Our laboratory studies how people handle objects through a remote robot arm. We need a two-fingered dexterous gripper for the end of that arm, so that an operator can pinch small objects, move them between the fingertips and feel the contact.

1. Two grippers a year, for our own experiments, used indoors in clean, dry air.
2. It hangs fingers down from a flange to ISO 9409-1-31.5-4-M5. The flange rolls half a turn each way under a wrist housing 64 mm across. The housing doesn't roll. It has two 19-way M16 sockets, 82 mm above the flange face, rated 3 A a way.
3. It holds objects 25 to 75 mm across and up to 250 g, with twice the grip that would just stop them slipping.
4. With the arm still, the fingers move the object 80 mm up and down, and in mid travel tilt it 10 degrees either way.
5. The joints reach 172 degrees a second and run freely when pushed back, so that light contacts aren't lost in the drive.
6. The controller reads each tip's position in steps of 0.2 mm or finer.
7. Each fingertip measures force in the plane of the fingers, along and across the tip, up to 10 N and to 0.1 N.
8. A 40 N knock on a fingertip, from any side, does no damage.
9. The motor supply is 24 V.
10. Mass is at most 1.6 kg. Depth across the plane of the fingers is at most 200 mm, without cables.
11. Any motor can be changed without taking a finger apart.
12. Bought parts and material cost at most 4,000 euros a gripper. Our workshop's hours are counted separately.

## Design

**What the fingers must push**

I assume a friction of 0.8 between a rubber fingertip and the object. Each of two tips must then press with 0.25 × 9.81 / (2 × 0.8) = 1.53 N to hold 250 g, or 3.07 N with the grip doubled. Each also carries 1.23 N of weight, so the total on a tip is 3.31 N. This continuous load sizes the motors. The 40 N knock sizes the links and fingertips.

**Two joints a finger, with the motors in the base**

A parallel jaw would be cheaper, but it can't tilt an object or lift it with the arm still. Two joints in each finger can do both. The base axes are 134 mm apart, the first link is 100 mm long, and the pad's centre is 81 mm beyond the elbow. For objects of 25 and of 75 mm, the pads then work from 80 to 165 mm below the base axes.

The simplest elbow drive is a motor at the elbow. Its 185 g would load the base joint with 0.185 × 9.81 × 0.1 = 0.18 N m when the link is level, half of what that joint's motor can hold. It would also blur the feel of contact. So all four motors stay in the base. A small drum turns freely on the base shaft, and its 18 mm crank moves an equal heel on the outer link through a push rod. The elbow motor thus sets the outer link's angle against the base, whatever the first link does.

The price is a limited fold. The angle between the links stays within 42 to 138 degrees, just short of where the fingertip meets a bumper, or the heel a lug, on the first link.

**Rope instead of gears**

A gearhead brings friction and tooth play. At 25 mm long it would also take the depth from 176 to 226 mm, and low-play gearheads would strain the cost limit. One stage of 0.45 mm stainless rope on a drum runs freely both ways and needs mostly turned and milled parts.

| Axis | Drum radius | Capstan | Ratio | Motor, continuous | At the joint, less 10% friction | Needed |
|---|---|---|---|---|---|---|
| Base | 39 mm | 10 mm | 7.7 | 50 mN m | 0.35 N m | 3.07 N × 100 mm = 0.31 N m |
| Elbow | 25 mm | 7 mm | 7.1 | 55 mN m | 0.35 N m | 3.31 N × 81 mm + 1.23 N × 21.8 mm = 0.295 N m |

The finger's own weight takes a little of what is left. At 172 degrees a second (3 rad/s) the base motor turns at only 3 × 7.7 × 9.55 = 221 rpm. Torque therefore chooses the motors, not power.

Each rope is drawn up to 30 N. The 2.8 A current limit keeps within the sockets' 3 A. It gives about 96 mN m at the elbow motor, a difference of 96 / 3.575 = 27 N between the rope's two legs, so neither goes slack. The rope's fixed end sits in a pocket in the drum. The other end is held in a brass block, which a screw draws along between two lugs.

An encoder of 500 lines on a joint would step the tip by 2π / 2,000 × 100 = 0.31 mm, which is too coarse. On the motor shafts the same encoders give 0.041 mm from the base axis and 0.046 mm from the elbow.

**A rod that passes the hub**

Where the small drum lies on its end stop, the rod alone holds the outer link against a knock. With the finger nearly straight its lever would be 18 × sin 162° = 5.6 mm, and 40 N × 81 mm / 5.6 mm = 579 N would bend it. So a lug on the first link stops the heel at 140 degrees, where the lever is 11.6 mm and the force 280 N. At the other end the bumper stops the fingertip at 37 degrees, with 299 N in the rod.

At 140 degrees a straight rod would pass 11.6 - 3 = 8.6 mm from the base axis, and hit the root of the crank's fork beside the hub. The rod is therefore bowed near the crank. In the 6 × 3 mm aluminium section, at a 2.8 mm hole, an offset of at most 10.5 mm gives 194 MPa of bending and 31 MPa of direct stress under 299 N. 6061-T6 yields at about 275 MPa.

Two 3 × 8 × 3 mm flanged bearings share the rod's force at each end, 150 N apiece. The elbow's two see 40 N × 81 mm / 24 mm = 135 N each in a knock from the side, and at most (299 N + 40 N) / 2 = 170 N with the rod's force. A static rating of about 180 N is usual for their size. The 130 N of a 3 × 7 × 3 mm bearing would be too little. At this width they have no shields, so the compound that bonds them to the rod's pins goes on in a thin film, clear of the balls.

The base shaft and the small drum run in 4 × 13 × 5 mm bearings, for which about 490 N is usual. With the finger stretched to its stop, the pad's centre is 170 mm from the base axis. A knock from the side then loads each bearing in the base plates with 40 N × 170 mm / 21 mm = 324 N. In the small drum the bearings are 9 mm apart, and the end stop lies 14 mm from the farther one, at a lever of 17 mm. Rod and stop load the nearer one with at most 280 N / 2 + 40 N × 81 mm / 17 mm × 14 / 9 = 436 N. The 225 N of a 4 × 9 × 4 mm bearing would be too little in both places. Only outer rings are pressed in, so fitting doesn't load the balls.

The same knock from the side bends each 3 mm end of the base shaft with 40 N × 170 mm / 32 mm × 3 mm = 638 N mm, or 240 MPa. The elbow's shaft sees 170 N × 4.1 mm = 697 N mm, or 263 MPa. Soft 303 yields near there, so both shafts are turned from 17-4PH stainless bar, bought hardened to condition H1025, which yields at about 1,000 MPa.

**Plates that serve twice**

The four motors weigh 2 × (235 + 185) = 840 g, which leaves 760 g for all else. The structure is therefore aluminium. The base is two 4 mm plates, 16 mm apart on a block. Each carries one finger's base motor on a tower and the other finger's elbow motor at its far end. One plate design serves both sides, and one finger design is built twice and turned half round.

For four of most parts a year, any mould or die would cost more than the parts. Plates, links and drums are milled from bar or plate, with related bearing seats cut in one set-up. Shafts, pins and capstans are turned. Screws and dowels join most of them, so most damaged parts can be replaced alone. The rod's pins are pressed in and bonded to their bearings.

**Feeling 10 N and surviving 40 N**

A bought two-axis sensor in each tip would take much of the budget. Instead a 7075-T6 flexure is milled with two pairs of blades, 0.8 mm thick and 6 mm wide, and carries eight foil gauges. One pair bends under force across the tip, the other under force along it. Under 10 N across, the outer blades see 5 N × 7.75 mm / 0.64 mm³ = 61 MPa at their roots.

Stops with a gap of 0.3 mm limit the movement. The carrier's arm takes a push, a set screw a pull, and a steel post in a bore of the carrier a force up, down or sideways. I estimate at most 220 MPa in flexure and post after a 40 N knock. The post is of soft 303, which yields at about 240 MPa, so it must be turned from 17-4PH like the shafts, or its stress worked out more closely. The pad is a foam half disc under pimpled rubber tape, so the tip presents the same radius as the link turns.

**Eighteen wires past a turning flange**

Each finger needs four motor leads, ten encoder cores and four sensor cores: 18 of a socket's 19 ways. They are tied at the base motor and run in a free 245 mm loop to the plug, which is meant to let the flange roll half a turn each way. The sensor's ribbon runs up the link's channel, laced to its web clear of the push rod.

**Building it and changing a motor**

Block, plates and motors go together first. Drum, rod and outer link are joined on the bench, slid between the plates, and held by the base shaft. The elbow rope is fitted while its drum lies open. The link's plates, web and base rope follow, then sensor and fingertip. Two M4 screws hang the finished gripper on its adapter.

Both capstans pass through the motors' pilot holes. The elbow motors' screws face the gap between the plates, and notches let a straight key reach them with the finger swung in. The rope and the leads' ties come off, but the finger stays whole.

**Check against the brief**

- Two a year, indoors: met. There are no covers. The base bearings are shielded, and the open ones at elbow and rod suit clean, dry air.
- Flange and sockets: met. Roll: not shown. Half a turn takes the loop's tied end, 73 mm from the flange's axis, to the far side of the housing. The way round housing and plugs must be laid out against the loop's 245 mm, then tested with the cables on.
- 250 g, 25 to 75 mm, doubled grip: met by calculation, at 0.31 and 0.295 N m against 0.35. The friction of 0.8 is to be tested.
- 80 mm of travel: met, 85 mm as modelled. At 138 degrees the pad's centre is 169 mm from the base axis. With a 25 mm object it lies 32.7 mm to the side of that axis, and so √(169² - 32.7²) = 165 mm below it. Tilt of 10 degrees: met in mid travel, where a 75 mm object moves each pad's centre by 59.3 × sin 10° = 10 mm, of some 40 mm free either way.
- 172 degrees a second: met. The base motor's back voltage there is about 1 V of the 24 V. Free running: to be tested.
- Steps of 0.2 mm: met, 0.09 mm with both axes added. Play in the rod's bearings isn't seen by the encoders, and counts most near either end of the elbow's range.
- 10 N to 0.1 N: to be tested by calibration. The motors can't hold 10 N in every pose: the elbow's peak of 0.6 N m gives 7.4 N at the pad's centre.
- 40 N knock: not shown yet. It is calculated from the side, and at both ends of the elbow's range with the small drum on its end stop. The bearings see at most 324 N in the base plates and 436 N in the small drum, against about 490 N, and 170 N at the elbow and 150 N at the rod, against about 180 N. The elbow's margin is under a tenth, so the rating must be checked for the bearings bought, and larger ones fitted if it is no higher. The fingertip's post is open too. The heel meets its lug 15 mm from the elbow with 40 N × 81 mm / 15 mm = 216 N, which acts aslant and bends the lug's foot with about 50 MPa. Other poses are to be tested.
- 24 V: met, all four motors are 24 V types.
- Mass: estimated at 1.27 kg, and up to 1.42 kg with plugs; to be weighed. Depth: met, 2 × (12 + 60 + 16) = 176 mm of 200.
- Motor change: not shown yet. At their full 4.48 mm, the heads of the base motors' lower screws have 41.24 - 2.24 - 39 = 0 mm to pass the drum's rim, so the gap between drum and capstan must be widened before release. The elbow rope must be laid on again in the gap between the plates.
- 4,000 euros: not costed. Rope drives, our own flexures and plain motors serve it. Bought parts and material must be priced before anything is ordered.

I accept one more weakness: the ropes must be tensioned again after the first hundred strokes. Another point stays open. At peak torque the ropes load each motor's shaft sideways with up to 30 N, which must be checked for the motor bought. If that is too much, the capstan needs an outer bearing. 
There are no brakes, so the fingers let go when power fails. The arm therefore lifts objects only inside an interlocked guard, which keeps hands and feet out from under them. The guard belongs to the arm's place in the laboratory, not to the gripper. It is sized to the arm's reach and takes room there, and until it stands the arm may not lift an object. The laboratory has yet to agree to it.

design.py (build123d, millimetres) builds the pieces and their assembly, and ends with product, the parts list, where each made piece names the folder of its shop programs. Its other words: bodies: what moves as one, the first standing still; joins: how the copies of a body hold; joints: a tree, each at 0 in the pose drawn; after: joints that move first; loose: taken away before the rest moves; loops: pins that close a linkage; couples: gears, screws, belts and cables; cables: drawn only; order: each copy with the way it comes from, and how far; show: about six seconds of the product at work; stands: false if it is held, hung or bolted down; mounted: what a wall, door or bench holds; part_of: the larger machine; yearly: how many are made in a year; spec: the ratings, loads, sizes and flows of such a product; turn: leaves its place by turning; drives: what moves each axis; tools: tool points with their payload. Part 1 of 3:

FILE: design.py
"""Two-fingered planar dexterous hand with four rope-and-drum drives and force-sensing fingertips.

One finger is built twice and turned half round the vertical. In a finger's own frame X points outward,
Y up, and Z along the joint axes toward the large drum; its motors stand on the -Z side.
"""

import math

from build123d import *


# ---- Axes and pose
AXIS_Z = 154  # height of the base axes, with the test block on the bench
HALF_SPAN = 67  # centre line to a base axis
LINK = 100  # base axis to elbow, and the push rod between its pins
CRANK = 18  # crank of the small drum, and heel of the distal link
SWING = {"right": 25.5, "left": 48}  # proximal link, outward from plumb
DIP = {"right": 11, "left": 28}  # distal link, below level
SWING_RANGE = (-35, 85)
DIP_RANGE = (-25, 95)
BEND_RANGE = (42, 138)  # between the two links; the tip meets the bumper at 37, and the heel its lug at 140
SPREAD = (68, 110)  # swing and bend of a finger that stands open

# ---- Screws: pitch, clearance hole, countersunk head, cap head. Only those that join metal to metal take threadlocker; the tension screws have lock nuts.
# It would craze PC and ABS: the bumper's and the carrier's screws go in dry, with a nylon patch, at 0.05 N m (8 MPa under their washers), and the board's at 0.03 N m.
# The forks' lock nuts and the slit clamps draw across a gap: the nuts are tightened to 0.05 N m only, and the clamps' screws to 0.08 N m
PITCH = {1.6: 0.35, 2: 0.4, 2.5: 0.45, 3: 0.5, 4: 0.7, 5: 0.8}
CLEAR = {1.6: 1.8, 2: 2.2, 2.5: 2.7, 3: 3.4, 4: 4.5, 5: 5.5}
SUNK_HEAD = 2.24  # ISO 10642 head over thread diameter
CAP_HEAD = {1.6: 3, 2: 3.8, 2.5: 4.5, 4: 7}
PAN_HEAD = {1.6: (3.2, 1.3), 2: (4, 1.6), 3: (5.6, 2.4)}
WASHER = (2.2, 5, 0.3)  # M2: bore, outside, thickness
LEAD_IN = 0.3
TIGHT, PIN_FIT, SEAT_FIT = 0.02, 0.01, 0.005  # interference of dowels, of the rod's pins, and of outer rings (K6)
SLIP = 0.03  # play of a dowel in the piece that lifts off it
CORNER, SHARP = 1.6, 1.1  # inside corners of milled outlines

# ---- Flanged ball bearings: bore, outside, width, flange diameter, flange width
# Only the outer ring is pressed, which takes 3 of the 8 to 13 microns of radial play. The inner ring slides on its shaft, so no fitting force passes the balls
SHAFT_PLAY, END_PLAY = 0.005, 0.05  # under the bore (g5), and from each inner ring to the boss or spacer beside it
BOND_GAP = 0.02  # on the rod's pins, for retaining compound: it cures with the rings lying free, and the flanges then keep them in the forks
BASE_BEARING = (4, 13, 5, 15, 1)
PIVOT_BEARING = (3, 8, 3, 9.5, 0.7)
RING_WALL = 0.8  # inner ring, and each boss or spacer that bears on one
PIN_D = PIVOT_BEARING[0]
SPACER_BORE, JOURNAL_EDGE = 4.1, 0.2

# ---- Arm face: ISO 9409-1-31.5-4-M5
FLANGE_PCD = 31.5
FLANGE_PILOT = (20, 3)
FLANGE_DOWEL, FLANGE_DOWEL_AT = 5, (0, FLANGE_PCD / 2)
PILOT_PLAY = 0.02
ADAPTER_D, ADAPTER_T = 50, 7
DOWEL_SEAT, DOWEL_FLOOR = 5, (0.1, 0.5)  # dowels are pressed so deep into adapter and block, down to a flat floor; there the reamer leaves so much, so high
STRAP_FLAT, STRAP_THREAD = 0.5, 6  # spot face and thread depth for the earth strap's screw

# ---- Base
BAR_TOP, BAR_BOTTOM = 9, -10
GAP = 8  # mid plane to the inner face of a base plate
PLATE_T = 4
PLATE_OUT = GAP + PLATE_T
SCREW_PITCH = 22
PLATE_SCREWS = [(k * SCREW_PITCH, 3) for k in (-1, 0, 1, 2)] + [(x, -4) for x in (-6, 6)]
DOWEL_D = 3
PLATE_DOWELS = [(x, -5) for x in (-SCREW_PITCH, SCREW_PITCH)]
DOWEL_L, DOWEL_DEPTH = 20, 2.2  # pressed through the block, down to the floor of the rear plate's hole
BLOCK_HALF, EAR_END, EAR_T = 27, 48, 4
HANGER_X, TOP_DOWEL_X = 13, 6  # screws and dowels between block and adapter
HANGER_BORE, HANGER_SEAT = 8, 5  # counterbores
EAR_WINDOW = (31, 41, 4.5)  # from, to, top: the rope's turns go up through it and over the elbow capstan's end
TOWER_IN, TOWER_OUT, TOWER_TOP, TOWER_CHAMFER = 18, 12, 57, 7
TOWER_FOOT, TOWER_BLENDS = 22, (30, 4)
TOWER_SCREW = (HALF_SPAN - 6, 23)  # a spare earth point
SEAM = 0.25  # depth of the seam where the finger's mount meets the bar; the two are one plate

# ---- Drives
DRUM_R, SMALL_R = 39, 25
# Ropes are stainless 7 x 49, bought pre-stretched with both ferrules on, and drawn up to 30 N; again after a hundred strokes.
ROPE_D = 0.45
ROPE_GAP = 1  # between drum and capstan
SHAFT_D, SHAFT_FLAT = 3, 1.2  # motor shaft, and its axis to the flat
CAPSTAN_L, SET_SCREW_Z = 10.5, 8.5
CAPSTAN_HUB = (8.5, 4.4)  # the elbow capstan's hub: diameter, length
GROOVE_LEAD, GROOVE_DEPTH, GROOVE_R = 0.6, 0.15, 0.24  # round-bottomed helix that seats the rope
RELIEF_W, RELIEF_DEPTH = 1, 0.35
ROPE_PROUD = ROPE_D / 2 - GROOVE_DEPTH  # the seated rope's centre over the barrel
# Motors: screws and encoder are angles about the shaft, and sleeve is a terminal's length. The capstan starts so far from the face,
# and passes through the pilot's hole when the motor is changed. Pilots, shafts
BASE_MOTOR = dict(d=30, length=64, pilot=11, pcd=18, shaft=15, screws=(90, 210, 330), encoder=41, sleeve=15, capstan=10, start=5.5, barrel=6.6, wraps=4)
ELBOW_MOTOR = dict(d=26, length=60, pilot=10, pcd=20, shaft=14, screws=(90, 270), encoder=155, sleeve=6, capstan=7, start=4.5, barrel=CAPSTAN_L - CAPSTAN_HUB[1], wraps=3)
UPPER = DRUM_R + ROPE_GAP + BASE_MOTOR["capstan"] / 2  # base axis up to the base motor
INBOARD = SMALL_R + ROPE_GAP + ELBOW_MOTOR["capstan"] / 2  # base axis in to the elbow motor
KEY_WAY = 1.6  # radius of the notches in ear and plate through which a straight key reaches the elbow motor's screws while the finger is swung in
PILOT_H = 2
CAP_L = 8  # brush cap
TERMINAL_ANGLE, TERMINAL_D = 82, 2.8
ENCODER_W, ENCODER_NOSE, ENCODER_H = 26, 25, 16
ENCODER_PLUG = (9, 14, 5)
ENCODER_PLUG_Z = 5  # from the encoder's foot

# ---- Proximal link: X along it, Y to its outer side
LINK_IN, LINK_T = 14, 4  # mid plane to a plate, and its thickness
LINK_OUT = LINK_IN + LINK_T
BEAM_IN, BEAM_OUT = -3, 9
PRONG = 7  # past an axis
SLIT = 1.6  # of the clamps
CLAMP_X, CLAMP_THREAD = 4, 9  # clamp screw from its shaft, and its depth in the drum plate
DRUM_ARC = (74, 235)  # the rim runs on as the strut from its first angle
LIP_FROM, LIP_T, LIP_H = 82, 2, 2
SPOKE_W, SPOKE_PITCH, WINDOW_R = 5, 45, 32.5
STRUT_W = 6.4
NOTCH_X, NOTCH_Y = -7.6, -10.5  # way to the base clamp
DRUM_SLIT, SIDE_SLIT = [(NOTCH_X + SLIT / 2, y) for y in (2 * BEAM_IN, 0)], [(-PRONG - 1, 0)]
OVERTRAVEL = 2  # degrees from the end of a range to its stop
BEAM_STOP_X, STRUT_STOP_L = (12.8, 19.5), 5.5  # stop lugs on both beams and on the strut
HEEL_STOP = (77, 85, 6)  # from, to, top: the drum plate's lug that ends the elbow's stretch
POSTS_X, POST_W, POST_Z = (31, 50, 80), 6, 11  # the web is screwed to these
WEB_T, WEB_RAIL, WEB_BRACE = 2, 2.5, 5
BUMPER_H, BUMPER_T = (8, 14), 8  # height over the side plate and over the drum plate; thickness
BUMPER_FOOT, BUMPER_BORE = 3, 5.2  # under each screw's washer, and the counterbore
ANCHOR = 227  # where the rope's fixed end turns in from the rim
ANCHOR_BEND, ANCHOR_RUN = 2, 2.2  # radius of that turn, and from there to the pocket
POCKET_D, POCKET_DEPTH, ROPE_SLOT = 2.5, 2, 1.2

# ---- Tensioners: X along the rope from where it leaves the rim, Y outward
FORK_LUGS = ((6, 13), (18, 23))
FORK_H, FORK_T, FORK_FOOT = 7.5, 5.5, 3
FORK_RACE, FORK_WALL = (9.5, 20), 0.8  # behind their front walls the lugs leave the block 5.8 of travel
FORK_SCREW = (20, -STRUT_W / 2)
SLIDER = (2.5, 7.5, 4)  # a slice of drawn flat bar
SLIDER_ROPE, SLIDER_SCREW = 1.6, 4.3  # its two holes, from the end that slides on the fork
SLIDER_X = 13  # with a new rope drawn up; both blocks then have 3.4 left to take up
FERRULE, FERRULE_BORE, SLIDER_SLOT = (1.6, 1.5), 1.7, 1  # the rope drops in through the slot, and its ferrule can't
SMALL_LUGS = ((-4.5, 1), (11.5, 14))
SMALL_SLIDER_X, SMALL_SLIDER_Z = 4, -4.1  # near the line of the rope's last turn, which walks up as the block nears the capstan
SMALL_NOTCH, SMALL_SILL, SMALL_HOLE_DEPTH = 5.6, 3, 16.5
NUT = (4, 1.6)  # M2: across the flats, height

# ---- Small drum: X along its crank
SMALL_ARC = (76, 285)
SMALL_RIM_T, SMALL_BACK = 2.5, -7.5
SMALL_SPOKE_W = 3.5
FORK_GAP, CHEEK_T = 2.2, 2  # mid plane to the cheeks of crank and heel
CHEEK_OUT = FORK_GAP + CHEEK_T
HUB_R, HUB_Z, HUB_DISC_R = 8.5, 6, 11
EYE_R, CRANK_ROOT = 5.5, 9
RIM_STOP_ARC, SMALL_STOP_Z = (228, 252), -11  # stop lug on the rim, and the ends of both lugs
SMALL_ANCHOR = 270
ANCHOR_PAD = (268, 18.5)  # the rim thickens round the pocket: from this angle, to this radius

# ---- Push rod
ROD_W, ROD_T, ROD_HOLE = 6, 3, 2.8
ROD_PIN_L, ROD_PIN_SEAT = 10.4, (3.2, 3.2)  # length; bore in the rod and length of the pin's seat in it
ROD_BOW = ((16, 10.5), (60, 0))
ROD_BENDS = (18, 150)

# ---- Distal link: X toward its heel
DISTAL_L, DISTAL_T, DISTAL_HALF = 50, 5.5, 10
DISTAL_HUB_R, DISTAL_HUB_Z = 6, 12.7
HEEL_ROOT, HEEL_END, HEEL_CORNER = 4.8, 24.5, 3.5
FLARE_H, FLARE_L = 11, 7
DISTAL_WINDOWS = ((-42, -31.2), (-22.8, -9))
DISTAL_RAIL, DISTAL_CORNER = 2.5, 2.2
SENSOR_SCREW_Z, SENSOR_THREAD = 6.75, 5  # the stop post on the board's side, a screw on the other

# ---- Fingertip: X from the distal link's end toward the nose, Z toward the board
ROOT_T, ROOT_Y, ROOT_HALF = 2, (-5.5, 15), 9
FLEX_HALF, FLEX_Y, FLEX_L = 3, (-16, 11), 21.5
BLADE, FLEX_SLOT, FLEX_BAR = 0.8, 2.1, 2.5
FLEX_POST, OUTPUT_H = 3.5, 4.7  # the fixed side, and the block that carries the tip
OUTPUT_Y = FLEX_Y[0] + BLADE + FLEX_SLOT + OUTPUT_H / 2
INNER_X = (FLEX_POST + FLEX_SLOT, FLEX_L - FLEX_BAR - FLEX_SLOT)
OUTPUT_SCREWS = [(x, OUTPUT_Y) for x in (9, 14.5)]
KEY_X, KEY_Z, KEY_PLAY = 6.6, 5, 0.02  # the block rises into a groove of the carrier
KEY_FLARE = 0.6  # at the groove's mouth
SCREW_WELL = (5.4, 2.2)  # for the carrier's screws and washers: width, depth
# Overload stops, all clear up to the sensor's range: the arm's end takes a push on the nose, a set screw in the flexure's bar a pull,
# and a post that stands in a long bore of the carrier takes a force or a tilt up, down or sideways.
# A knock of 40 N on the pad then leaves 220 MPa at most in flexure and post, and 32 MPa in the carrier
STOP_GAP = 0.3
STOP_POST, STOP_STUD, STOP_SLOT = (4, 28), (2.5, 6.5), (1, 1.2)  # diameter and length of the post and of its thread; the driver's slot
TAG_AT = (10, -5.5)  # screen tag on the root plate: Y, Z
GAUGE, GAUGE_INSET, GAUGE_TAB = (3, 4, 0.1), 3, 0.7  # a foil gauge; its middle from a blade's root, and each tab from its middle
TIP_X, TIP_R, TIP_HALF = 31, 20, 10  # centre, radius and half thickness of the pad
WALL_X, ARM_Y, ARM_END = 22, 12, (ROOT_T + STOP_GAP, 18.5)
FLOOR_X, FLOOR_Y, FLOOR_Z = 5, -15.5, (3.5, TIP_HALF)
BOARD, BOARD_X, BOARD_CORNER = (23, 29, 0.8), 16, 1.5
BOARD_THREAD = 4
BOARD_SCREWS = [(x, 4.5) for x in (7.5, 24.7)]
RIBBON_AT, GAUGE_PLUG_AT = (BOARD_X, 10.5), (BOARD_X, -11)
SKIN_T, SKIN_TAIL = 1.2, 12
NUB_PITCH, NUB_D, NUB_H = 3, (1.8, 1.3), 0.6  # staggered rows; foot and top
NOSE_R = TIP_R + SKIN_T + NUB_H
TIE_X, TIE_Z = -27, 2

# ---- Leads: diameter, look
MOTOR_LEAD = (2, "#c09a80 plastic")
RIBBON_CORE, RIBBON_LOOK = 1, "#858585 plastic"
WIRE_D, WIRE_COLOURS = 0.4, ("#d8c860 plastic", "white plastic", "#d8c860 plastic", "#4c7c68 plastic")
ROPE_TAIL = 30
CORD = (0.4, "grey cord")
LACING_AT = (62, -4.2)  # the ribbon is laced to the web's brace: X, Z
TIE, TIE_HEAD = (1, 2.5), (4, 3.6, 4.7)  # a cable tie's strap: thickness, width
MOTOR_TIE_Z, TIED_AT = -40, (109, 117)  # holds the elbow motor's leads on the base motor's can, at these angles, and through them the whole bundle
LEAD_TIE_AT, LEAD_TIE_R, BUNDLE_R = (1, 75, -50), 2.6, 3.7
# The service loop, from the bundle's tie to the back of its plug: out from the plug, up, aside, heading. Its 245 mm let the arm's flange roll half a turn each way
LOOP = ((20, -6, -12, 90), (20, 50, -12, 90), (45, 75, -8, 0), (70, 50, -4, -90), (70, 25, -2, -90), (45, 0, 0, -180), (0, 0, 0, -180))

# ---- Wrist of the carrying arm, and the test block
WRIST_Z = AXIS_Z + BAR_TOP + ADAPTER_T
WRIST_RING = (54, 14)
WRIST_ROWS = ((14, 64, 31), (24, 63, 29), (36, 60, 18), (48, 60, 14), (96, 60, 14))  # height, across the flats, corner radius
WRIST_TURN = -37
SOCKET_Z, SOCKET_D, PLUG_L = 82, 16, 22
BOSS_Z, BOSS_R, BOSS_PROUD, BOSS_DEPTH = 56, 15, 1.5, 4  # the wrist's own socket
STRAP_ANGLE, STRAP_Z = -36, 6
STRAP_STACK = (3, 0.3, 0.5)  # spacer, tag and washer
BLOCK, BLOCK_Y = (57, 32, 85), 5
AWAY = 200
TAPE_W, TAPE_T = 15, 0.2
TAPE_X = [BLOCK[0] / 2 - (k + 0.5) * (TAPE_W + 0.1) for k in (1, 0)]

UP = (Align.CENTER, Align.CENTER, Align.MIN)
DOWN = (Align.CENTER, Align.CENTER, Align.MAX)
ALONG_X, AGAINST_X, ALONG_Y, AGAINST_Y, OVER = Rot(0, 90, 0), Rot(0, -90, 0), Rot(-90, 0, 0), Rot(90, 0, 0), Rot(180, 0, 0)  # where +Z is turned to


def polar(r, angle):
    return r * math.cos(math.radians(angle)), r * math.sin(math.radians(angle))


def at_level(z):
    return Plane.XY.offset(z)


def nearest(items, point):
    return min(items, key=lambda item: (item.center() - Vector(point)).length)


def round_corners(shape, corners, r=0):
    """Each corner is rounded by its own third number, or else by r."""
    for c in corners:
        if radius := (c[2] if len(c) > 2 else r):
            yield nearest(shape.vertices(), c[:2]), radius


def patch(*corners, r=0):
    with BuildSketch() as shape:
        Polygon(*[c[:2] for c in corners], align=None)
        for vertex, radius in round_corners(shape, corners, r):
            fillet(vertex, radius)
    return shape.sketch


def sector(r, start, end, *corners):
    """An arc about the origin, closed through its centre or through the corners given."""
    with BuildSketch() as shape:
        with BuildLine():
            CenterArc((0, 0), r, start, end - start)
            Polyline(polar(r, end), *[c[:2] for c in corners or [(0, 0)]], polar(r, start))
        make_face()
        for vertex, radius in round_corners(shape, corners):
            fillet(vertex, radius)
    return shape.sketch


def box_patch(x0, x1, y0, y1, r=0):
    return patch((x0, y0), (x1, y0), (x1, y1), (x0, y1), r=r)


def crossing(a, a_angle, b, b_angle):
    """Where two lines meet, each given by a point and a direction."""
    (ux, uy), (vx, vy) = polar(1, a_angle), polar(1, b_angle)
    k = ((b[0] - a[0]) * vy - (b[1] - a[1]) * vx) / (ux * vy - uy * vx)
    return a[0] + k * ux, a[1] + k * uy


def tangent_frame(r, angle):
    """X along a rope that leaves a rim clockwise at that angle, Y outward."""
    return Pos(*polar(r, angle)) * Rot(0, 0, angle - 90)


def spot(frame, x, y):
    return tuple((frame * Pos(x, y)).position)[:2]


def bore(d, depth):
    """A flat-bottomed hole, down from each location."""
    Cylinder(d / 2, depth, align=DOWN, mode=Mode.SUBTRACT)


def tapped(m, depth):
    """A blind thread down from each location, and its tap drill's run-out."""
    bore(m, depth)
    bore(m - PITCH[m], depth + 2 * PITCH[m])


def sunk(m, depth):
    CounterSinkHole(CLEAR[m] / 2, SUNK_HEAD * m / 2, depth, 90)


def seat(d, depth):
    """A reamed hole down from each location, with a lead-in at its mouth."""
    CounterSinkHole(d / 2, d / 2 + LEAD_IN, depth, 90)


def twin_seats(d, half):
    """One reamed bore for two bearings, with a lead-in at each mouth, so far above and below the location."""
    Hole(d / 2)
    with Locations(Pos(0, 0, half), Pos(0, 0, -half) * OVER):
        Cone(d / 2 - LEAD_IN, d / 2 + LEAD_IN, 2 * LEAD_IN, align=DOWN, mode=Mode.SUBTRACT)


def dowel_seat(d):
    """Reamed nearly to its flat floor, on which the dowel's chamfered end stops."""
    seat(d - TIGHT, DOWEL_SEAT - DOWEL_FLOOR[1])
    bore(d - DOWEL_FLOOR[0], DOWEL_SEAT)


def motor_screws(motor):
    return [polar(motor["pcd"] / 2, angle) for angle in motor["screws"]]


FLANGE_SCREWS = [polar(FLANGE_PCD / 2, 45 + 90 * k) for k in range(4)]
STRAP_HOLE = (0, STRAP_FLAT - ADAPTER_D / 2, ADAPTER_T / 2)
BLOCK_SCREWS = sorted({(side * x, y) for x, y in PLATE_SCREWS for side in (-1, 1)})
LOWER_MOTOR_X = INBOARD - HALF_SPAN
KEY_WAYS = [(x - LOWER_MOTOR_X, y) for x, y in motor_screws(ELBOW_MOTOR)]
STRUT = tangent_frame(DRUM_R, DRUM_ARC[0])
SMALL_STRUT = tangent_frame(SMALL_R, SMALL_ARC[0])
SMALL_SCREW_Y = SLIDER[1] - SLIDER_SCREW - SMALL_NOTCH
SMALL_HOLE = SMALL_STRUT * Pos(SMALL_LUGS[1][1], SMALL_SCREW_Y, SMALL_SLIDER_Z) * ALONG_X
ANCHORS = [Rot(0, 0, angle) * Pos(r - ANCHOR_BEND + 0.05, 0) for r, angle in ((DRUM_R, ANCHOR), (SMALL_R, SMALL_ANCHOR))]  # centres of the ropes' turns
POCKET_AT = (-ANCHOR_RUN, ANCHOR_BEND + ROPE_SLOT / 2)
BASE_BOSS_Z = PLATE_OUT + BASE_BEARING[4] + END_PLAY
ELBOW_BOSS_Z = DISTAL_HUB_Z + PIVOT_BEARING[4] + END_PLAY
ROD_BOSS_Z = CHEEK_OUT + PIVOT_BEARING[4] - PIVOT_BEARING[2] - END_PLAY
SPACER_Z = (HUB_Z + BASE_BEARING[4], PLATE_OUT + BASE_BEARING[4] - BASE_BEARING[2] - END_PLAY)
WEB_X = (POSTS_X[0] - POST_W / 2, POSTS_X[-1] + POST_W / 2)
WEB_SCREWS = [(x, z) for x in POSTS_X for z in (-POST_Z, POST_Z)]
POST_Y = BEAM_IN + WEB_T
DRUM_CLAMPS = [(x, BEAM_IN, LINK_IN + LINK_T / 2) for x in (-CLAMP_X, LINK + CLAMP_X)]
SIDE_CLAMPS = [(x, -y, -z) for x, y, z in DRUM_CLAMPS]
ARM_UNDER = FLEX_Y[1] - BLADE - FLEX_SLOT - FLEX_BAR  # where the flexure's inner blades hang from
OUTPUT_TOP = OUTPUT_Y + OUTPUT_H / 2
BUMPER_SCREWS = [(0, y, BUMPER_FOOT) for y in (-POST_Z, POST_Z)]


# ---------------------------------------------------------------- Base

def make_adapter():
    with BuildPart() as adapter:
        Cylinder(ADAPTER_D / 2, ADAPTER_T, align=UP)
        with Locations((0, 0, ADAPTER_T)):
            Cylinder((FLANGE_PILOT[0] - PILOT_PLAY) / 2, FLANGE_PILOT[1], align=UP)
        chamfer([e for e in adapter.edges().filter_by(GeomType.CIRCLE) if e.radius > FLANGE_PCD / 2 or e.center().Z > ADAPTER_T + 1], LEAD_IN)
        with Locations(*[Pos(p) * OVER for p in FLANGE_SCREWS]):
            sunk(5, ADAPTER_T)
        with Locations((*FLANGE_DOWEL_AT, ADAPTER_T)):
            dowel_seat(FLANGE_DOWEL)
        with Locations((-HANGER_X, 0), (HANGER_X, 0)):
            Hole(4 / 2)
        with Locations(*[Pos(x, 0) * OVER for x in (-TOP_DOWEL_X, TOP_DOWEL_X)]):
            seat(DOWEL_D + SLIP, ADAPTER_T + FLANGE_PILOT[1])
        with Locations((0, -ADAPTER_D / 2, 0)):
            Box(ADAPTER_D, 2 * STRAP_FLAT, ADAPTER_T, align=UP, mode=Mode.SUBTRACT)
        with Locations(Pos(STRAP_HOLE) * AGAINST_Y):
            tapped(3, STRAP_THREAD)
    return adapter.part


def make_base_block():
    """Spaces the two base plates; each ear backs the plate whose tower stands on that side."""
    with BuildSketch() as ear:
        add(box_patch(BLOCK_HALF, EAR_END, BAR_BOTTOM, BAR_TOP))
        add(box_patch(*EAR_WINDOW[:2], 2 * BAR_BOTTOM, EAR_WINDOW[2], CORNER), mode=Mode.SUBTRACT)
        with Locations(KEY_WAYS[0]):
            Circle(KEY_WAY, mode=Mode.SUBTRACT)
    with BuildPart() as block:
        extrude(box_patch(-BLOCK_HALF, BLOCK_HALF, BAR_BOTTOM, BAR_TOP), GAP, both=True)
        for side in (Rot(0, 0, 0), Rot(0, 180, 0)):
            extrude(side * Pos(0, 0, GAP) * ear.sketch, -EAR_T)
        with Locations(*BLOCK_SCREWS):
            Hole(2.5 / 2)
        with Locations(*[(*p, GAP) for p in PLATE_DOWELS]):
            seat(DOWEL_D - TIGHT, 2 * GAP)
        with Locations(*[Pos(x, BAR_BOTTOM) * AGAINST_Y for x in (-HANGER_X, HANGER_X)]):
            CounterBoreHole(CLEAR[4] / 2, HANGER_BORE / 2, HANGER_SEAT)
        with Locations(*[Pos(x, BAR_TOP) * ALONG_Y for x in (-TOP_DOWEL_X, TOP_DOWEL_X)]):
            dowel_seat(DOWEL_D)
    return block.part


def plate_outline():
    inner, outer = HALF_SPAN - TOWER_IN, HALF_SPAN + TOWER_OUT
    with BuildSketch() as outline:
        add(patch((-HALF_SPAN, BAR_BOTTOM), (outer, BAR_BOTTOM, -BAR_BOTTOM), (outer, TOWER_TOP - TOWER_CHAMFER), (outer - TOWER_CHAMFER, TOWER_TOP),
                  (inner + TOWER_CHAMFER, TOWER_TOP), (inner, TOWER_TOP - TOWER_CHAMFER), (inner, TOWER_TOP / 2, TOWER_BLENDS[0]),
                  (HALF_SPAN - TOWER_FOOT, BAR_TOP, TOWER_BLENDS[1]), (-HALF_SPAN, BAR_TOP)))
        with Locations((-HALF_SPAN, 0)):
            Circle(-BAR_BOTTOM)
        with Locations((LOWER_MOTOR_X, 0)):
            Circle(ELBOW_MOTOR["d"] / 2)
        fillet([v for v in outline.vertices() if 1 - HALF_SPAN < v.X < 0 and round(v.Y, 3) in (BAR_TOP, BAR_BOTTOM)], TOWER_BLENDS[1])
        with Locations(*KEY_WAYS):
            Circle(KEY_WAY, mode=Mode.SUBTRACT)
    return outline.sketch


def stop_lug(blank, turn, far_end=False):
    """A drum's lug, faced so that it lies on a base plate's edge when the drum has turned so far, before its rope runs out."""
    with BuildSketch() as lug:
        add(blank)
        add(Rot(0, 0, -turn) * Pos(-HALF_SPAN, 0) * Rot(0, 180 * far_end, 0) * plate_outline(), mode=Mode.SUBTRACT)
    return lug.sketch


def make_base_plate():
    """Carries one finger's base motor on its tower, and the other finger's elbow motor at its far end."""
    with BuildPart() as plate:
        extrude(plate_outline(), PLATE_T)
        with Locations((-HALF_SPAN, 0, PLATE_T), (HALF_SPAN, 0, PLATE_T)):
            seat(BASE_BEARING[1] - SEAT_FIT, PLATE_T)
        with Locations(*[(*p, PLATE_T) for p in PLATE_SCREWS]):
            sunk(2.5, PLATE_T)
        with Locations((*TOWER_SCREW, PLATE_T)):
            CounterSinkHole(2.5 / 2, SUNK_HEAD * 2.5 / 2, PLATE_T, 90)
        with Locations((BLOCK_HALF, 0, PLATE_T)):
            Box(SEAM * math.sqrt(2), TOWER_TOP, SEAM * math.sqrt(2), rotation=(0, 45, 0), mode=Mode.SUBTRACT)
        with Locations(*[Pos(p) * OVER for p in PLATE_DOWELS]):
            seat(DOWEL_D + SLIP, DOWEL_DEPTH)
        with Locations((HALF_SPAN, UPPER, PLATE_T)):
            with Locations(Pos(0, 0, -PLATE_T) * OVER):
                seat(BASE_MOTOR["pilot"], PLATE_T)
            with Locations(*motor_screws(BASE_MOTOR)):
                sunk(2, PLATE_T)
        with Locations(Pos(LOWER_MOTOR_X, 0) * Rot(0, 180, 0)):
            with Locations(Pos(0, 0, -PLATE_T) * OVER):
                seat(ELBOW_MOTOR["pilot"], PLATE_T)
            with Locations(*motor_screws(ELBOW_MOTOR)):
                sunk(2, PLATE_T)
    return plate.part


def make_base_shaft():
    """Its shoulders keep the link plates off the inner rings by the end play."""
    with BuildPart() as shaft:
        Cylinder((BASE_BEARING[0] - SHAFT_PLAY) / 2, 2 * BASE_BOSS_Z)
        chamfer(shaft.edges().filter_by(GeomType.CIRCLE), JOURNAL_EDGE)
        Cylinder((PIN_D - SHAFT_PLAY) / 2, 2 * LINK_OUT)
        chamfer([e for e in shaft.edges().filter_by(GeomType.CIRCLE) if abs(e.center().Z) > LINK_IN], LEAD_IN)
    return shaft.part


def make_elbow_shaft():
    """Slides through both bearings by hand, and is clamped flush in the link plates."""
    with BuildPart() as shaft:
        Cylinder((PIN_D - SHAFT_PLAY) / 2, 2 * LINK_OUT)
        chamfer(shaft.edges().filter_by(GeomType.CIRCLE), LEAD_IN)
    return shaft.part


def make_rod_pin():
    """Pressed into the rod up to its collar, through the fork's empty seats; the bearings then slide over its ends, and are bonded."""
    d, length = ROD_PIN_SEAT
    with BuildPart() as pin:
        Cylinder((PIN_D - BOND_GAP) / 2, ROD_PIN_L)
        chamfer(pin.edges().filter_by(GeomType.CIRCLE), LEAD_IN)
        with Locations((0, 0, ROD_T / 2)):
            Cylinder((d + PIN_FIT) / 2, length, align=DOWN)
            Cylinder(PIN_D / 2 + RING_WALL, ROD_BOSS_Z - ROD_T / 2, align=UP)
    return pin.part


def make_spacer():
    """Lies loose between the inner rings of the small drum and a base plate."""
    with BuildPart() as spacer:
        Cylinder(BASE_BEARING[0] / 2 + RING_WALL, SPACER_Z[1] - SPACER_Z[0], align=UP)
        Hole(SPACER_BORE / 2)
    return spacer.part


def groove_turn(r):
    """One right-handed turn of the rope's groove."""
    with BuildSketch(Plane.XZ) as section:
        with Locations((r - GROOVE_DEPTH + GROOVE_R, 0)):
            Circle(GROOVE_R)
    with BuildPart() as turn:
        sweep(section.sketch, Helix(GROOVE_LEAD, GROOVE_LEAD, r, mode=Mode.PRIVATE), is_frenet=True)
    return turn.part


def capstan(motor, hub_d):
    """Z runs out along the motor shaft; a set screw in the hub bears on the shaft's flat."""
    r, barrel = motor["capstan"] / 2, motor["barrel"]
    turn = groove_turn(r)
    with BuildPart() as part:
        Cylinder(r, barrel - RELIEF_W, align=UP)
        Cylinder(r - RELIEF_DEPTH, barrel, align=UP)
        with Locations((0, 0, barrel)):
            Cylinder(hub_d / 2, CAPSTAN_L - barrel, align=UP)
        chamfer([part.edges().sort_by(Axis.Z)[k] for k in (0, -1)], LEAD_IN)
        for k in range(-1, math.ceil((barrel - RELIEF_W + GROOVE_R) / GROOVE_LEAD)):
            add(Pos(0, 0, k * GROOVE_LEAD) * turn, mode=Mode.SUBTRACT)
        with Locations(OVER):
            seat(SHAFT_D, CAPSTAN_L)
        with Locations(Pos(hub_d / 2, 0, SET_SCREW_Z) * ALONG_X):
            bore(2, hub_d / 2)
    return part.part


def make_base_capstan():
    return capstan(BASE_MOTOR, BASE_MOTOR["capstan"])


def make_elbow_capstan():
    return capstan(ELBOW_MOTOR, CAPSTAN_HUB[0])


# ---------------------------------------------------------------- Proximal link

def link_lugs(side):
    """On a link plate's inner face: a boss for each inner ring, three posts for the web, and the inward stop."""
    extrude(at_level(side * GAP) * stop_lug(box_patch(*BEAM_STOP_X, BEAM_IN, -BEAM_IN), SWING_RANGE[0] - OVERTRAVEL - 90), side * (LINK_IN - GAP))
    for x, z, d in ((0, BASE_BOSS_Z, BASE_BEARING[0]), (LINK, ELBOW_BOSS_Z, PIN_D)):
        with Locations((x, 0, side * (z + LINK_IN) / 2)):
            Cylinder(d / 2 + RING_WALL, LINK_IN - z)
        with Locations(Pos(x, 0, side * z) * (OVER if side > 0 else Rot())):
            seat(PIN_D, LINK_OUT - z)
    with Locations(*[(x, POST_Y + POST_W / 2, side * POST_Z) for x in POSTS_X]):
        Box(POST_W, POST_W, 2 * (LINK_IN - POST_Z))
    with Locations(*[Pos(x, POST_Y, side * POST_Z) * AGAINST_Y for x in POSTS_X]):
        bore(2, POST_W)


def slot(a, b, width):
    with BuildSketch() as shape:
        SlotCenterPoint((Vector(a) + Vector(b)) / 2, b, width)
    return shape.sketch


def clamp_slits(*way_in):
    """The slit that leads to the base shaft's hole, and the one from the elbow shaft's."""
    points = [*way_in, (0, 0)]
    return [slot(a, b, SLIT) for a, b in (*zip(points, points[1:]), ((LINK, 0), (LINK + PRONG + 1, 0)))]


def rope_pocket():
    """A slot that curves in from the rim to a round pocket, in which the rope's ferrule lies."""
    with BuildSketch() as pocket:
        SlotArc(Edge.make_circle(POCKET_AT[1], start_angle=0, end_angle=90), ROPE_SLOT)
        add(slot((0, POCKET_AT[1]), POCKET_AT, ROPE_SLOT))
        with Locations(POCKET_AT):
            Circle(POCKET_D / 2)
    return pocket.sketch


def heel_lug():
    """Faced so that the heel's flank lies on it when the elbow has stretched too far, while the push rod still has a long lever."""
    x0, x1, top = HEEL_STOP
    with BuildSketch() as lug:
        add(box_patch(x0, x1, POST_Y, top))
        add(Pos(LINK, 0) * Rot(0, 0, BEND_RANGE[1] + OVERTRAVEL) * box_patch(0, HEEL_END, -DISTAL_HUB_R, DISTAL_HUB_R), mode=Mode.SUBTRACT)
    return lug.sketch


def make_drum_plate():
    """The large drum, the link's front beam and the strut between them, in one plate."""
    heading = DRUM_ARC[0] - 90
    strut_in = spot(STRUT, 0, -STRUT_W)
    toe = crossing(spot(STRUT, 0, 0), heading, (LINK + PRONG, 0), 90)
    apex = SPOKE_W / 2 / math.sin(math.radians(SPOKE_PITCH / 2))
    half = (WINDOW_R - apex) * math.tan(math.radians(SPOKE_PITCH / 2))
    brace_top, brace_under = (0, SPOKE_W / 2), (SPOKE_W * 0.8, 0)
    with BuildPart() as plate:
        with BuildSketch(at_level(LINK_IN)):
            add(sector(DRUM_R, *DRUM_ARC, (NOTCH_X, NOTCH_Y, 4), (NOTCH_X, BEAM_IN), (LINK + PRONG, BEAM_IN, 1), (*toe, 2)))
            with PolarLocations(0, 3, 90 + SPOKE_PITCH / 2, 3 * SPOKE_PITCH):
                add(patch((apex, 0), (WINDOW_R, -half), (WINDOW_R, half), r=CORNER), mode=Mode.SUBTRACT)
            add(patch(crossing(brace_top, SPOKE_PITCH, (SPOKE_W / 2, 0), 90), crossing(brace_top, SPOKE_PITCH, strut_in, heading),
                      crossing(strut_in, heading, (SPOKE_W / 2, 0), 90), r=CORNER), mode=Mode.SUBTRACT)
            add(patch(crossing(brace_under, SPOKE_PITCH, (0, BEAM_OUT), 0), crossing(strut_in, heading, (0, BEAM_OUT), 0) + (SHARP,),
                      crossing(brace_under, SPOKE_PITCH, strut_in, heading), r=CORNER), mode=Mode.SUBTRACT)
        extrude(amount=LINK_T)
        with BuildSketch(at_level(LINK_OUT)):
            add(sector(DRUM_R, LIP_FROM, DRUM_ARC[1] - 1))
            Circle(DRUM_R - LIP_T, mode=Mode.SUBTRACT)
        extrude(amount=LIP_H)
        extrude(at_level(GAP) * stop_lug(STRUT * box_patch(0, STRUT_STOP_L, -STRUT_W, 0), SWING_RANGE[1] + OVERTRAVEL - 90), LINK_IN - GAP)  # outward stop
        extrude(at_level(FORK_GAP) * heel_lug(), LINK_IN - FORK_GAP)  # reaches in to one cheek of the heel
        link_lugs(1)
        for cut in clamp_slits(*DRUM_SLIT):
            extrude(cut, LINK_OUT, mode=Mode.SUBTRACT)
        with Locations(*[Pos(p) * AGAINST_Y for p in DRUM_CLAMPS]):
            bore(CLEAR[1.6], -BEAM_IN)
            tapped(1.6, CLAMP_THREAD)
        with Locations(spot(STRUT, *FORK_SCREW)):
            Hole(2 / 2)
        extrude(at_level(LINK_IN) * ANCHORS[0] * rope_pocket(), POCKET_DEPTH, mode=Mode.SUBTRACT)
    return plate.part


def make_side_plate():
    with BuildPart() as plate:
        with BuildSketch(at_level(-LINK_OUT)):
            add(patch((-PRONG, BEAM_IN, 1), (LINK + PRONG, BEAM_IN, 1), (LINK + PRONG, -BEAM_IN, 1), (LINK + 1, -BEAM_IN, CORNER), (LINK - 2, BEAM_OUT, 3),
                      (2, BEAM_OUT, 3), (-1, -BEAM_IN, CORNER), (-PRONG, -BEAM_IN, 1)))
        extrude(amount=LINK_T)
        link_lugs(-1)
        for cut in clamp_slits(*SIDE_SLIT):
            extrude(cut, -LINK_OUT, mode=Mode.SUBTRACT)
        with Locations(*[Pos(p) * ALONG_Y for p in SIDE_CLAMPS]):
            bore(CLEAR[1.6], -BEAM_IN)
            bore(1.6, -2 * BEAM_IN)
    return plate.part


def braced_bay(x0, x1, half, foot, head, width):
    """Two windows in a bay, with a brace between them from foot on the -Y rail to head on the +Y rail."""
    with BuildSketch() as bay:
        add(box_patch(x0, x1, -half, half))
        add(patch((foot - width / 2, -half), (foot + width / 2, -half), (head + width / 2, half), (head - width / 2, half)), mode=Mode.SUBTRACT)
        fillet(bay.vertices(), CORNER)
    return bay.sketch


def make_link_web():
    """The trussed floor that makes a channel of the two link plates. Y is across the link."""
    rib, half = BUMPER_T / 2, LINK_IN - WEB_RAIL
    with BuildPart() as web:
        with BuildSketch():
            add(box_patch(*WEB_X, -LINK_IN, LINK_IN, 1))
            add(box_patch(POSTS_X[0] + rib, POSTS_X[1] - rib, -half, half, CORNER), mode=Mode.SUBTRACT)
            x0, x1 = POSTS_X[1] + rib, POSTS_X[2] - rib
            add(braced_bay(x0, x1, half, x0 + WEB_BRACE / 2, x1 - WEB_BRACE / 2, WEB_BRACE), mode=Mode.SUBTRACT)
        extrude(amount=WEB_T)
        with Locations(*[(x, y, WEB_T) for x, y in WEB_SCREWS if x != POSTS_X[1]]):
            sunk(2, WEB_T)
        with Locations(*[(x, y) for x, y in WEB_SCREWS if x == POSTS_X[1]]):
            Hole(CLEAR[2] / 2)
    return web.part


def make_elbow_bumper():
    """Catches the fingertip when the elbow folds too far, before the push rod binds in the heel."""
    low, high = BUMPER_H
    with BuildPart() as bumper:
        extrude(Plane.YZ * patch((-LINK_OUT, 0), (LINK_OUT, 0), (LINK_OUT, high, 1), (-LINK_OUT, low, 1)), BUMPER_T / 2, both=True)
        with Locations(*BUMPER_SCREWS):
            Hole(CLEAR[2] / 2)
            Cylinder(BUMPER_BORE / 2, high, align=UP, mode=Mode.SUBTRACT)
    return bumper.part


def fork_race():
    """The room in which the block slides, and the slot through which the rope is laid into the first lug."""
    return box_patch(*FORK_RACE, 0, 2 * FORK_H, SHARP), slot((FORK_LUGS[0][0] - 1, SLIDER_ROPE), (FORK_RACE[0] + 1, SLIDER_ROPE), ROPE_SLOT)


def make_tensioner_fork():
    """Its foot lies on the strut's face at Z = 0, and its lugs hook over the strut's edge."""
    (a0, a1), (b0, b1) = FORK_LUGS
    with BuildPart() as fork:
        with BuildSketch(at_level(FORK_FOOT)):
            add(patch((a0, -STRUT_W), (b1, -STRUT_W), (b1, FORK_H, 1), (b0, FORK_H), (b0, 0), (a1, 0), (a1, FORK_H), (a0, FORK_H, 1)))
        extrude(amount=-FORK_T)
        extrude(box_patch(a0, b1, -STRUT_W, 0), FORK_FOOT - FORK_T, mode=Mode.SUBTRACT)
        for cut, top in zip(fork_race(), (FORK_FOOT - FORK_WALL, ROPE_SLOT / 2)):
            extrude(at_level(top) * cut, -FORK_T, mode=Mode.SUBTRACT)
        with Locations(FORK_SCREW):
            Hole(CLEAR[2] / 2)
        with Locations(Pos(b1, SLIDER_SCREW, 0) * ALONG_X):
            bore(CLEAR[2], b1 - a0)
    return fork.part


def make_tension_block():
    """Z along the rope. Its screw draws it along, and the rope's ferrule lies in its counterbore."""
    length, height, width = SLIDER
    with BuildPart() as block:
        extrude(box_patch(-width / 2, width / 2, 0, height), length)
        with Locations((0, SLIDER_SCREW)):
            Hole(2 / 2)
        with Locations((0, SLIDER_ROPE, length)):
            bore(FERRULE_BORE, FERRULE[1])
        with Locations((0, SLIDER_ROPE, length - FERRULE[1])):
            Cone(0, FERRULE_BORE / 2, 0.3 * FERRULE_BORE, align=DOWN, mode=Mode.SUBTRACT)  # the drill's point
        extrude(box_patch(-SLIDER_SLOT / 2, SLIDER_SLOT / 2, 0, SLIDER_ROPE + ROPE_D / 2), length, mode=Mode.SUBTRACT)
    return block.part


# ---------------------------------------------------------------- Elbow drive

def make_small_drum():
    """A spoked sector with a forked crank; the push rod works in the fork and passes beside the rim."""
    (a0, a1), (b0, b1) = SMALL_LUGS
    inner, sill = SMALL_R - SMALL_RIM_T, -SMALL_NOTCH - SMALL_SILL
    edge = [spot(SMALL_STRUT, x, y) for x, y in ((0, 0), (a1, 0), (a1, -SMALL_NOTCH), (b0, -SMALL_NOTCH), (b0, 0), (b1, 0), (b1, -SMALL_NOTCH))]
    lugs = [edge[0], edge[1], (*edge[2], SHARP), (*edge[3], SHARP), *edge[4:]]
    with BuildSketch() as window:
        add(sector(inner, -SPOKE_PITCH / 2, SPOKE_PITCH / 2))
        Circle(HUB_DISC_R, mode=Mode.SUBTRACT)
        with PolarLocations(0, 2, -SPOKE_PITCH / 2, 2 * SPOKE_PITCH):
            Rectangle(2 * SMALL_R, SMALL_SPOKE_W, mode=Mode.SUBTRACT)
        fillet(window.vertices(), CORNER)
    with BuildSketch() as crank:
        Circle(HUB_R)
        with Locations((CRANK, 0)):
            Circle(EYE_R)
        add(box_patch(0, CRANK, -EYE_R, EYE_R))
    with BuildPart() as drum:
        with BuildSketch(at_level(-CHEEK_OUT)):
            add(sector(SMALL_R, *SMALL_ARC))
            Circle(HUB_DISC_R)
            add(crank.sketch)
            add(patch(*lugs[::-1], (0, 0), (CRANK, 0), (CRANK + EYE_R - 0.5, 2)))
            with PolarLocations(0, 4, 90 + SPOKE_PITCH / 2, 4 * SPOKE_PITCH):
                add(window.sketch, mode=Mode.SUBTRACT)
        extrude(amount=CHEEK_T)
        with BuildSketch(at_level(SMALL_BACK)):
            add(sector(SMALL_R, *SMALL_ARC))
            add(sector(inner, SMALL_ARC[0] - 1, ANCHOR_PAD[0]), mode=Mode.SUBTRACT)
            Circle(ANCHOR_PAD[1], mode=Mode.SUBTRACT)
            add(patch(*lugs[::-1], spot(SMALL_STRUT, a0, -1), spot(SMALL_STRUT, a0, sill), spot(SMALL_STRUT, b1, sill)))
        extrude(amount=-CHEEK_OUT - SMALL_BACK)
        with BuildSketch(at_level(SMALL_STOP_Z)):
            add(stop_lug(sector(SMALL_R, *RIM_STOP_ARC), DIP_RANGE[0] - OVERTRAVEL, far_end=True))
            Circle(inner, mode=Mode.SUBTRACT)
            add(stop_lug(SMALL_STRUT * box_patch(0, b1, sill, -SMALL_NOTCH), DIP_RANGE[1] + OVERTRAVEL, far_end=True))
        extrude(amount=SMALL_BACK - SMALL_STOP_Z)
        with Locations((0, 0, -HUB_Z)):
            Cylinder(HUB_DISC_R, HUB_Z - CHEEK_OUT, align=UP)
        with Locations((0, 0, HUB_Z)):
            Cylinder(HUB_R, HUB_Z + CHEEK_OUT, align=DOWN)
        extrude(at_level(-CHEEK_OUT) * crank.sketch, 2 * CHEEK_OUT)
        with Locations((CRANK_ROOT, 0, 0)):
            Box(SMALL_R, SMALL_R, 2 * FORK_GAP, align=(Align.MIN, Align.CENTER, Align.CENTER), mode=Mode.SUBTRACT)
        twin_seats(BASE_BEARING[1] - SEAT_FIT, HUB_Z)
        with Locations((CRANK, 0)):
            twin_seats(PIVOT_BEARING[1] - SEAT_FIT, CHEEK_OUT)
        with Locations(SMALL_HOLE):
            bore(CLEAR[2], SMALL_HOLE_DEPTH)
        extrude(at_level(SMALL_BACK) * ANCHORS[1] * rope_pocket(), POCKET_DEPTH, mode=Mode.SUBTRACT)
    return drum.part


def rod_spine():
    with BuildLine() as spine:
        FilletPolyline((0, 0), *ROD_BOW, (LINK, 0), radius=ROD_BENDS)
    return spine.wire()


ROD_HOLES = [tuple(rod_spine() @ (k / 10))[:2] for k in range(1, 10)]


def rod_blank():
    """A boss under each eye faces one inner ring, and the pin's collar the other."""
    with BuildPart() as rod:
        extrude(Face(rod_spine().offset_2d(ROD_W / 2)), ROD_T / 2, both=True)
        with Locations((0, 0), (LINK, 0)):
            Cylinder(PIN_D / 2 + RING_WALL, ROD_BOSS_Z, align=DOWN)
        with Locations((0, 0, ROD_T / 2), (LINK, 0, ROD_T / 2)):
            seat(ROD_PIN_SEAT[0], 2 * ROD_BOSS_Z)
        with Locations(*ROD_HOLES):
            Hole(ROD_HOLE / 2)
    return rod.part


def make_push_rod():
    """Bowed, so that it clears the small drum's hub when the finger is stretched. Its chamfers lead it into both forks."""
    with BuildPart() as rod:
        add(rod_blank())
        chamfer([edge for side in rod.faces().sort_by(SortBy.AREA)[-2:] for edge in side.outer_wire().edges()], LEAD_IN)
    return rod.part


def distal_openings():
    """The heel's fork, and two windows."""
    fork = box_patch(HEEL_ROOT, HEEL_END + 2 * CORNER, -FORK_GAP, FORK_GAP, CORNER)
    windows = [box_patch(*window, DISTAL_RAIL - DISTAL_HALF, DISTAL_HALF - DISTAL_RAIL, DISTAL_CORNER) for window in DISTAL_WINDOWS]
    return [Plane.XZ * opening for opening in (fork, *windows)]


def make_distal_link():
    end, flare = -DISTAL_L, FLARE_L - DISTAL_L
    with BuildPart() as link:
        half = [(0, DISTAL_T / 2), (flare, DISTAL_T / 2, 8), (end + 2, FLARE_H / 2), (end, FLARE_H / 2)]
        with BuildSketch() as bar:
            add(patch(*half, *[(c[0], -c[1], *c[2:]) for c in half[::-1]]))
            Circle(DISTAL_HUB_R)
            fillet([nearest(bar.vertices(), (-DISTAL_HUB_R, y)) for y in (-DISTAL_T / 2, DISTAL_T / 2)], CORNER)
        extrude(amount=DISTAL_HALF, both=True)
        Cylinder(DISTAL_HUB_R, 2 * DISTAL_HUB_Z)
        extrude(patch((0, -DISTAL_HUB_R), (HEEL_END, -DISTAL_HUB_R, HEEL_CORNER), (HEEL_END, DISTAL_HUB_R, HEEL_CORNER), (0, DISTAL_HUB_R)), CHEEK_OUT, both=True)
        for opening in distal_openings():
            extrude(opening, FLARE_H, both=True, mode=Mode.SUBTRACT)
        for side in (Rot(0, 0, 0), OVER):
            with Locations(side * Pos(0, 0, DISTAL_HUB_Z)):
                seat(PIVOT_BEARING[1] - SEAT_FIT, DISTAL_HUB_Z)
        with Locations((CRANK, 0)):
            twin_seats(PIVOT_BEARING[1] - SEAT_FIT, CHEEK_OUT)
        with Locations(*[Pos(end, 0, z) * AGAINST_X for z in (-SENSOR_SCREW_Z, SENSOR_SCREW_Z)]):
            tapped(STOP_STUD[0], SENSOR_THREAD)
    return link.part


# ---------------------------------------------------------------- Fingertip

def output_key():
    return box_patch(KEY_X, INNER_X[1], OUTPUT_TOP - OUTPUT_H, OUTPUT_TOP, SHARP)


def key_groove():
    """Open and flared toward the root; its far end stops on the key."""
    half = OUTPUT_H / 2 + KEY_PLAY
    side = [(FLOOR_X - 2, half + KEY_FLARE), (FLOOR_X, half + KEY_FLARE), (KEY_X, half), (INNER_X[1], half, SHARP)]
    return patch(*[(x, OUTPUT_Y - y, *r) for x, y, *r in side], *[(x, OUTPUT_Y + y, *r) for x, y, *r in side[::-1]])


def screw_well():
    return slot(*OUTPUT_SCREWS, SCREW_WELL[0])


def make_sensor_flexure():
    """Two blades along X bend under a force across the tip, and two along Y under a force along it."""
    low, high = FLEX_Y[0] + BLADE, FLEX_Y[1] - BLADE
    x0, x1, bar = *INNER_X, FLEX_L - FLEX_BAR
    with BuildPart() as flexure:
        with BuildSketch():
            add(patch((0, FLEX_Y[0]), (FLEX_L, FLEX_Y[0]), (FLEX_L, FLEX_Y[1]), (ROOT_T, FLEX_Y[1], CORNER), (ROOT_T, ROOT_Y[1]), (0, ROOT_Y[1])))
            add(patch((FLEX_POST, low, 1), (bar, low, 1), (bar, ARM_UNDER, 1), (x1, ARM_UNDER, 1), (x1, low + FLEX_SLOT), (x0, low + FLEX_SLOT),
                      (x0, high - FLEX_SLOT), (bar, high - FLEX_SLOT, 1), (bar, high, 1), (FLEX_POST, high, 1)), mode=Mode.SUBTRACT)
            add(box_patch(x0 + BLADE, x1 - BLADE, OUTPUT_TOP, ARM_UNDER, 1), mode=Mode.SUBTRACT)
        extrude(amount=FLEX_HALF, both=True)
        extrude(box_patch(0, ROOT_T, *ROOT_Y), ROOT_HALF, both=True)
        extrude(at_level(FLEX_HALF) * output_key(), KEY_Z - FLEX_HALF)
        with Locations(*OUTPUT_SCREWS):
            Hole(2 / 2)
        with Locations(*[Pos(ROOT_T, 0, z) * ALONG_X for z in (-SENSOR_SCREW_Z, SENSOR_SCREW_Z)]):
            bore(CLEAR[STOP_STUD[0]], ROOT_T)
        with Locations(Pos(FLEX_L, OUTPUT_Y) * ALONG_X):
            bore(2, FLEX_BAR)
        with Locations(Pos(ROOT_T, *TAG_AT) * ALONG_X):
            bore(2, ROOT_T)
    return flexure.part


def make_stop_post():
    """Its shoulder, at Z = 0, clamps the flexure's root to the link."""
    (d, length), (wide, deep) = STOP_POST, STOP_SLOT
    with BuildPart() as post:
        Cylinder(d / 2, length, align=UP)
        Cylinder(STOP_STUD[0] / 2, STOP_STUD[1], align=DOWN)
        chamfer([post.edges().sort_by(Axis.Z)[k] for k in (0, -1)], LEAD_IN)
        with Locations((0, 0, length)):
            Box(d, wide, deep, align=DOWN, mode=Mode.SUBTRACT)
    return post.part


def make_tip_carrier():
    """Slides over the stop post onto the flexure's key, and is clear of all else."""
    with BuildPart() as carrier:
        extrude(patch((WALL_X, -TIP_R), (TIP_X, -TIP_R), (TIP_X, TIP_R), ARM_END, (ARM_END[0], ARM_Y, 1), (WALL_X, ARM_Y, CORNER)), TIP_HALF, both=True)
        extrude(at_level(FLOOR_Z[0]) * box_patch(FLOOR_X, WALL_X, FLOOR_Y, ARM_Y), FLOOR_Z[1] - FLOOR_Z[0])
        extrude(at_level(FLOOR_Z[0]) * key_groove(), KEY_Z - FLOOR_Z[0], mode=Mode.SUBTRACT)
        extrude(at_level(FLOOR_Z[1]) * screw_well(), -SCREW_WELL[1], mode=Mode.SUBTRACT)
        with Locations(*OUTPUT_SCREWS):
            Hole(CLEAR[2] / 2)
        with Locations(Pos(FLOOR_X, 0, SENSOR_SCREW_Z) * AGAINST_X):
            bore(STOP_POST[0] + 2 * STOP_GAP, TIP_X)
        with Locations(*[(*p, FLOOR_Z[1]) for p in BOARD_SCREWS]):
            tapped(1.6, BOARD_THREAD)
    return carrier.part


def make_pad():
    with BuildPart() as pad:
        extrude(sector(TIP_R, -90, 90), 2 * TIP_HALF)
    return pad.part

def skin_line():
    """The skin's inner face, from the carrier's arm round the pad to its free lower end."""
    with BuildLine() as line:
        Line(ARM_END, (TIP_X, TIP_R))
        ThreePointArc((TIP_X, TIP_R), (TIP_X + TIP_R, 0), (TIP_X, -TIP_R))
        Line((TIP_X, -TIP_R), (SKIN_TAIL, -TIP_R))
    return line.wire()


def make_skin():
    """A length of pimpled rubber tape, wrapped round the pad."""
    outer = TIP_R + SKIN_T
    top = Edge.make_line((ARM_END[0], ARM_END[1] + SKIN_T), (TIP_X, outer))
    face = Wire([top, Edge.make_three_point_arc((TIP_X, outer), (TIP_X + outer, 0), (TIP_X, -outer)), Edge.make_line((TIP_X, -outer), (SKIN_TAIL, -outer))])
    rows, across = int(face.length / NUB_PITCH), int(2 * TIP_HALF / NUB_PITCH)
    with BuildPart() as skin:
        with BuildSketch():
            with BuildLine():
                add(skin_line())
                Polyline((SKIN_TAIL, -TIP_R), (SKIN_TAIL, -outer), (TIP_X, -outer))
                ThreePointArc((TIP_X, -outer), (TIP_X + outer, 0), (TIP_X, outer))
                Polyline(top @ 1, top @ 0, ARM_END)
            make_face()
        extrude(amount=TIP_HALF, both=True)
        row_planes = [Plane(face @ t, (0, 0, 1), Vector(0, 0, 1).cross(face % t)) for t in ((k + 0.5) / rows for k in range(rows))]
        with Locations(*[row * Pos((i - (across + k % 2 - 1) / 2) * (NUB_PITCH - 0.1), 0, NUB_H) for k, row in enumerate(map(Location, row_planes)) for i in range(across + k % 2)]):
            Cone(NUB_D[0] / 2, NUB_D[1] / 2, NUB_H + 0.1, align=DOWN)
    return skin.part


def make_sensor_board():
    with BuildPart() as board:
        extrude(box_patch(BOARD_X - BOARD[0] / 2, BOARD_X + BOARD[0] / 2, -BOARD[1] / 2, BOARD[1] / 2, BOARD_CORNER), BOARD[2])
        with Locations(*BOARD_SCREWS):
            Hole(CLEAR[1.6] / 2)
    return board.part


# ---------------------------------------------------------------- Bought parts

def hex_socket(across, depth, top):
    with BuildSketch(at_level(top)) as socket:
        RegularPolygon(across / 2, 6, major_radius=False)
    extrude(socket.sketch, -depth, mode=Mode.SUBTRACT)


def shank(m, length):
    with BuildPart() as part:
        Cylinder(m / 2, length, align=DOWN)
        chamfer(part.edges().sort_by(Axis.Z)[0], 0.1 * m)
    return part.part


def make_cap_screw(m, length):
    with BuildPart() as screw:
        Cylinder(CAP_HEAD[m] / 2, m, align=UP)
        add(shank(m, length))
        hex_socket(0.75 * m, 0.55 * m, m)
    return screw.part


def make_sunk_screw(m, length):
    with BuildPart() as screw:
        Cone(m / 2, SUNK_HEAD * m / 2, (SUNK_HEAD - 1) * m / 2, align=DOWN)
        add(shank(m, length))
        hex_socket(0.62 * m, 0.44 * m, 0)
    return screw.part


def make_pan_screw(m, length):
    d, height = PAN_HEAD[m]
    with BuildPart() as screw:
        Cylinder(d / 2, height, align=UP)
        fillet(screw.edges().sort_by(Axis.Z)[-1], height / 2)
        add(shank(m, length))
        with Locations((0, 0, height)):
            for turn in (0, 90):
                Box(0.5 * d, 0.12 * d, height, rotation=(0, 0, turn), mode=Mode.SUBTRACT)
    return screw.part


def make_set_screw(length):
    with BuildPart() as screw:
        add(shank(2, length))
        hex_socket(0.9, 1.2, 0)
    return screw.part


def make_nut():
    with BuildPart() as nut:
        with BuildSketch():
            RegularPolygon(NUT[0] / 2, 6, major_radius=False)
        extrude(amount=NUT[1])
        Hole(2 / 2)
    return nut.part


def make_dowel(d, length):
    with BuildPart() as pin:
        Cylinder(d / 2, length, align=UP)
        chamfer(pin.edges().filter_by(GeomType.CIRCLE), 0.1 * d)
    return pin.part


def make_ring(bore_d, d, length):
    with BuildPart() as ring:
        Cylinder(d / 2, length, align=UP)
        Hole(bore_d / 2)
    return ring.part


def make_outer_ring(size):
    """The flange stands on Z = 0, and the seat lies below it."""
    bore_d, d, width, flange_d, flange = size
    with BuildPart() as ring:
        Cylinder(flange_d / 2, flange, align=UP)
        Cylinder(d / 2, width - flange, align=DOWN)
        Hole(bore_d / 2 + RING_WALL + 0.1)
    return ring.part


def make_inner_ring(size):
    bore_d, _, width, _, flange = size
    with BuildPart() as ring:
        with Locations((0, 0, flange)):
            Cylinder(bore_d / 2 + RING_WALL, width, align=DOWN)
        Hole(bore_d / 2)
    return ring.part
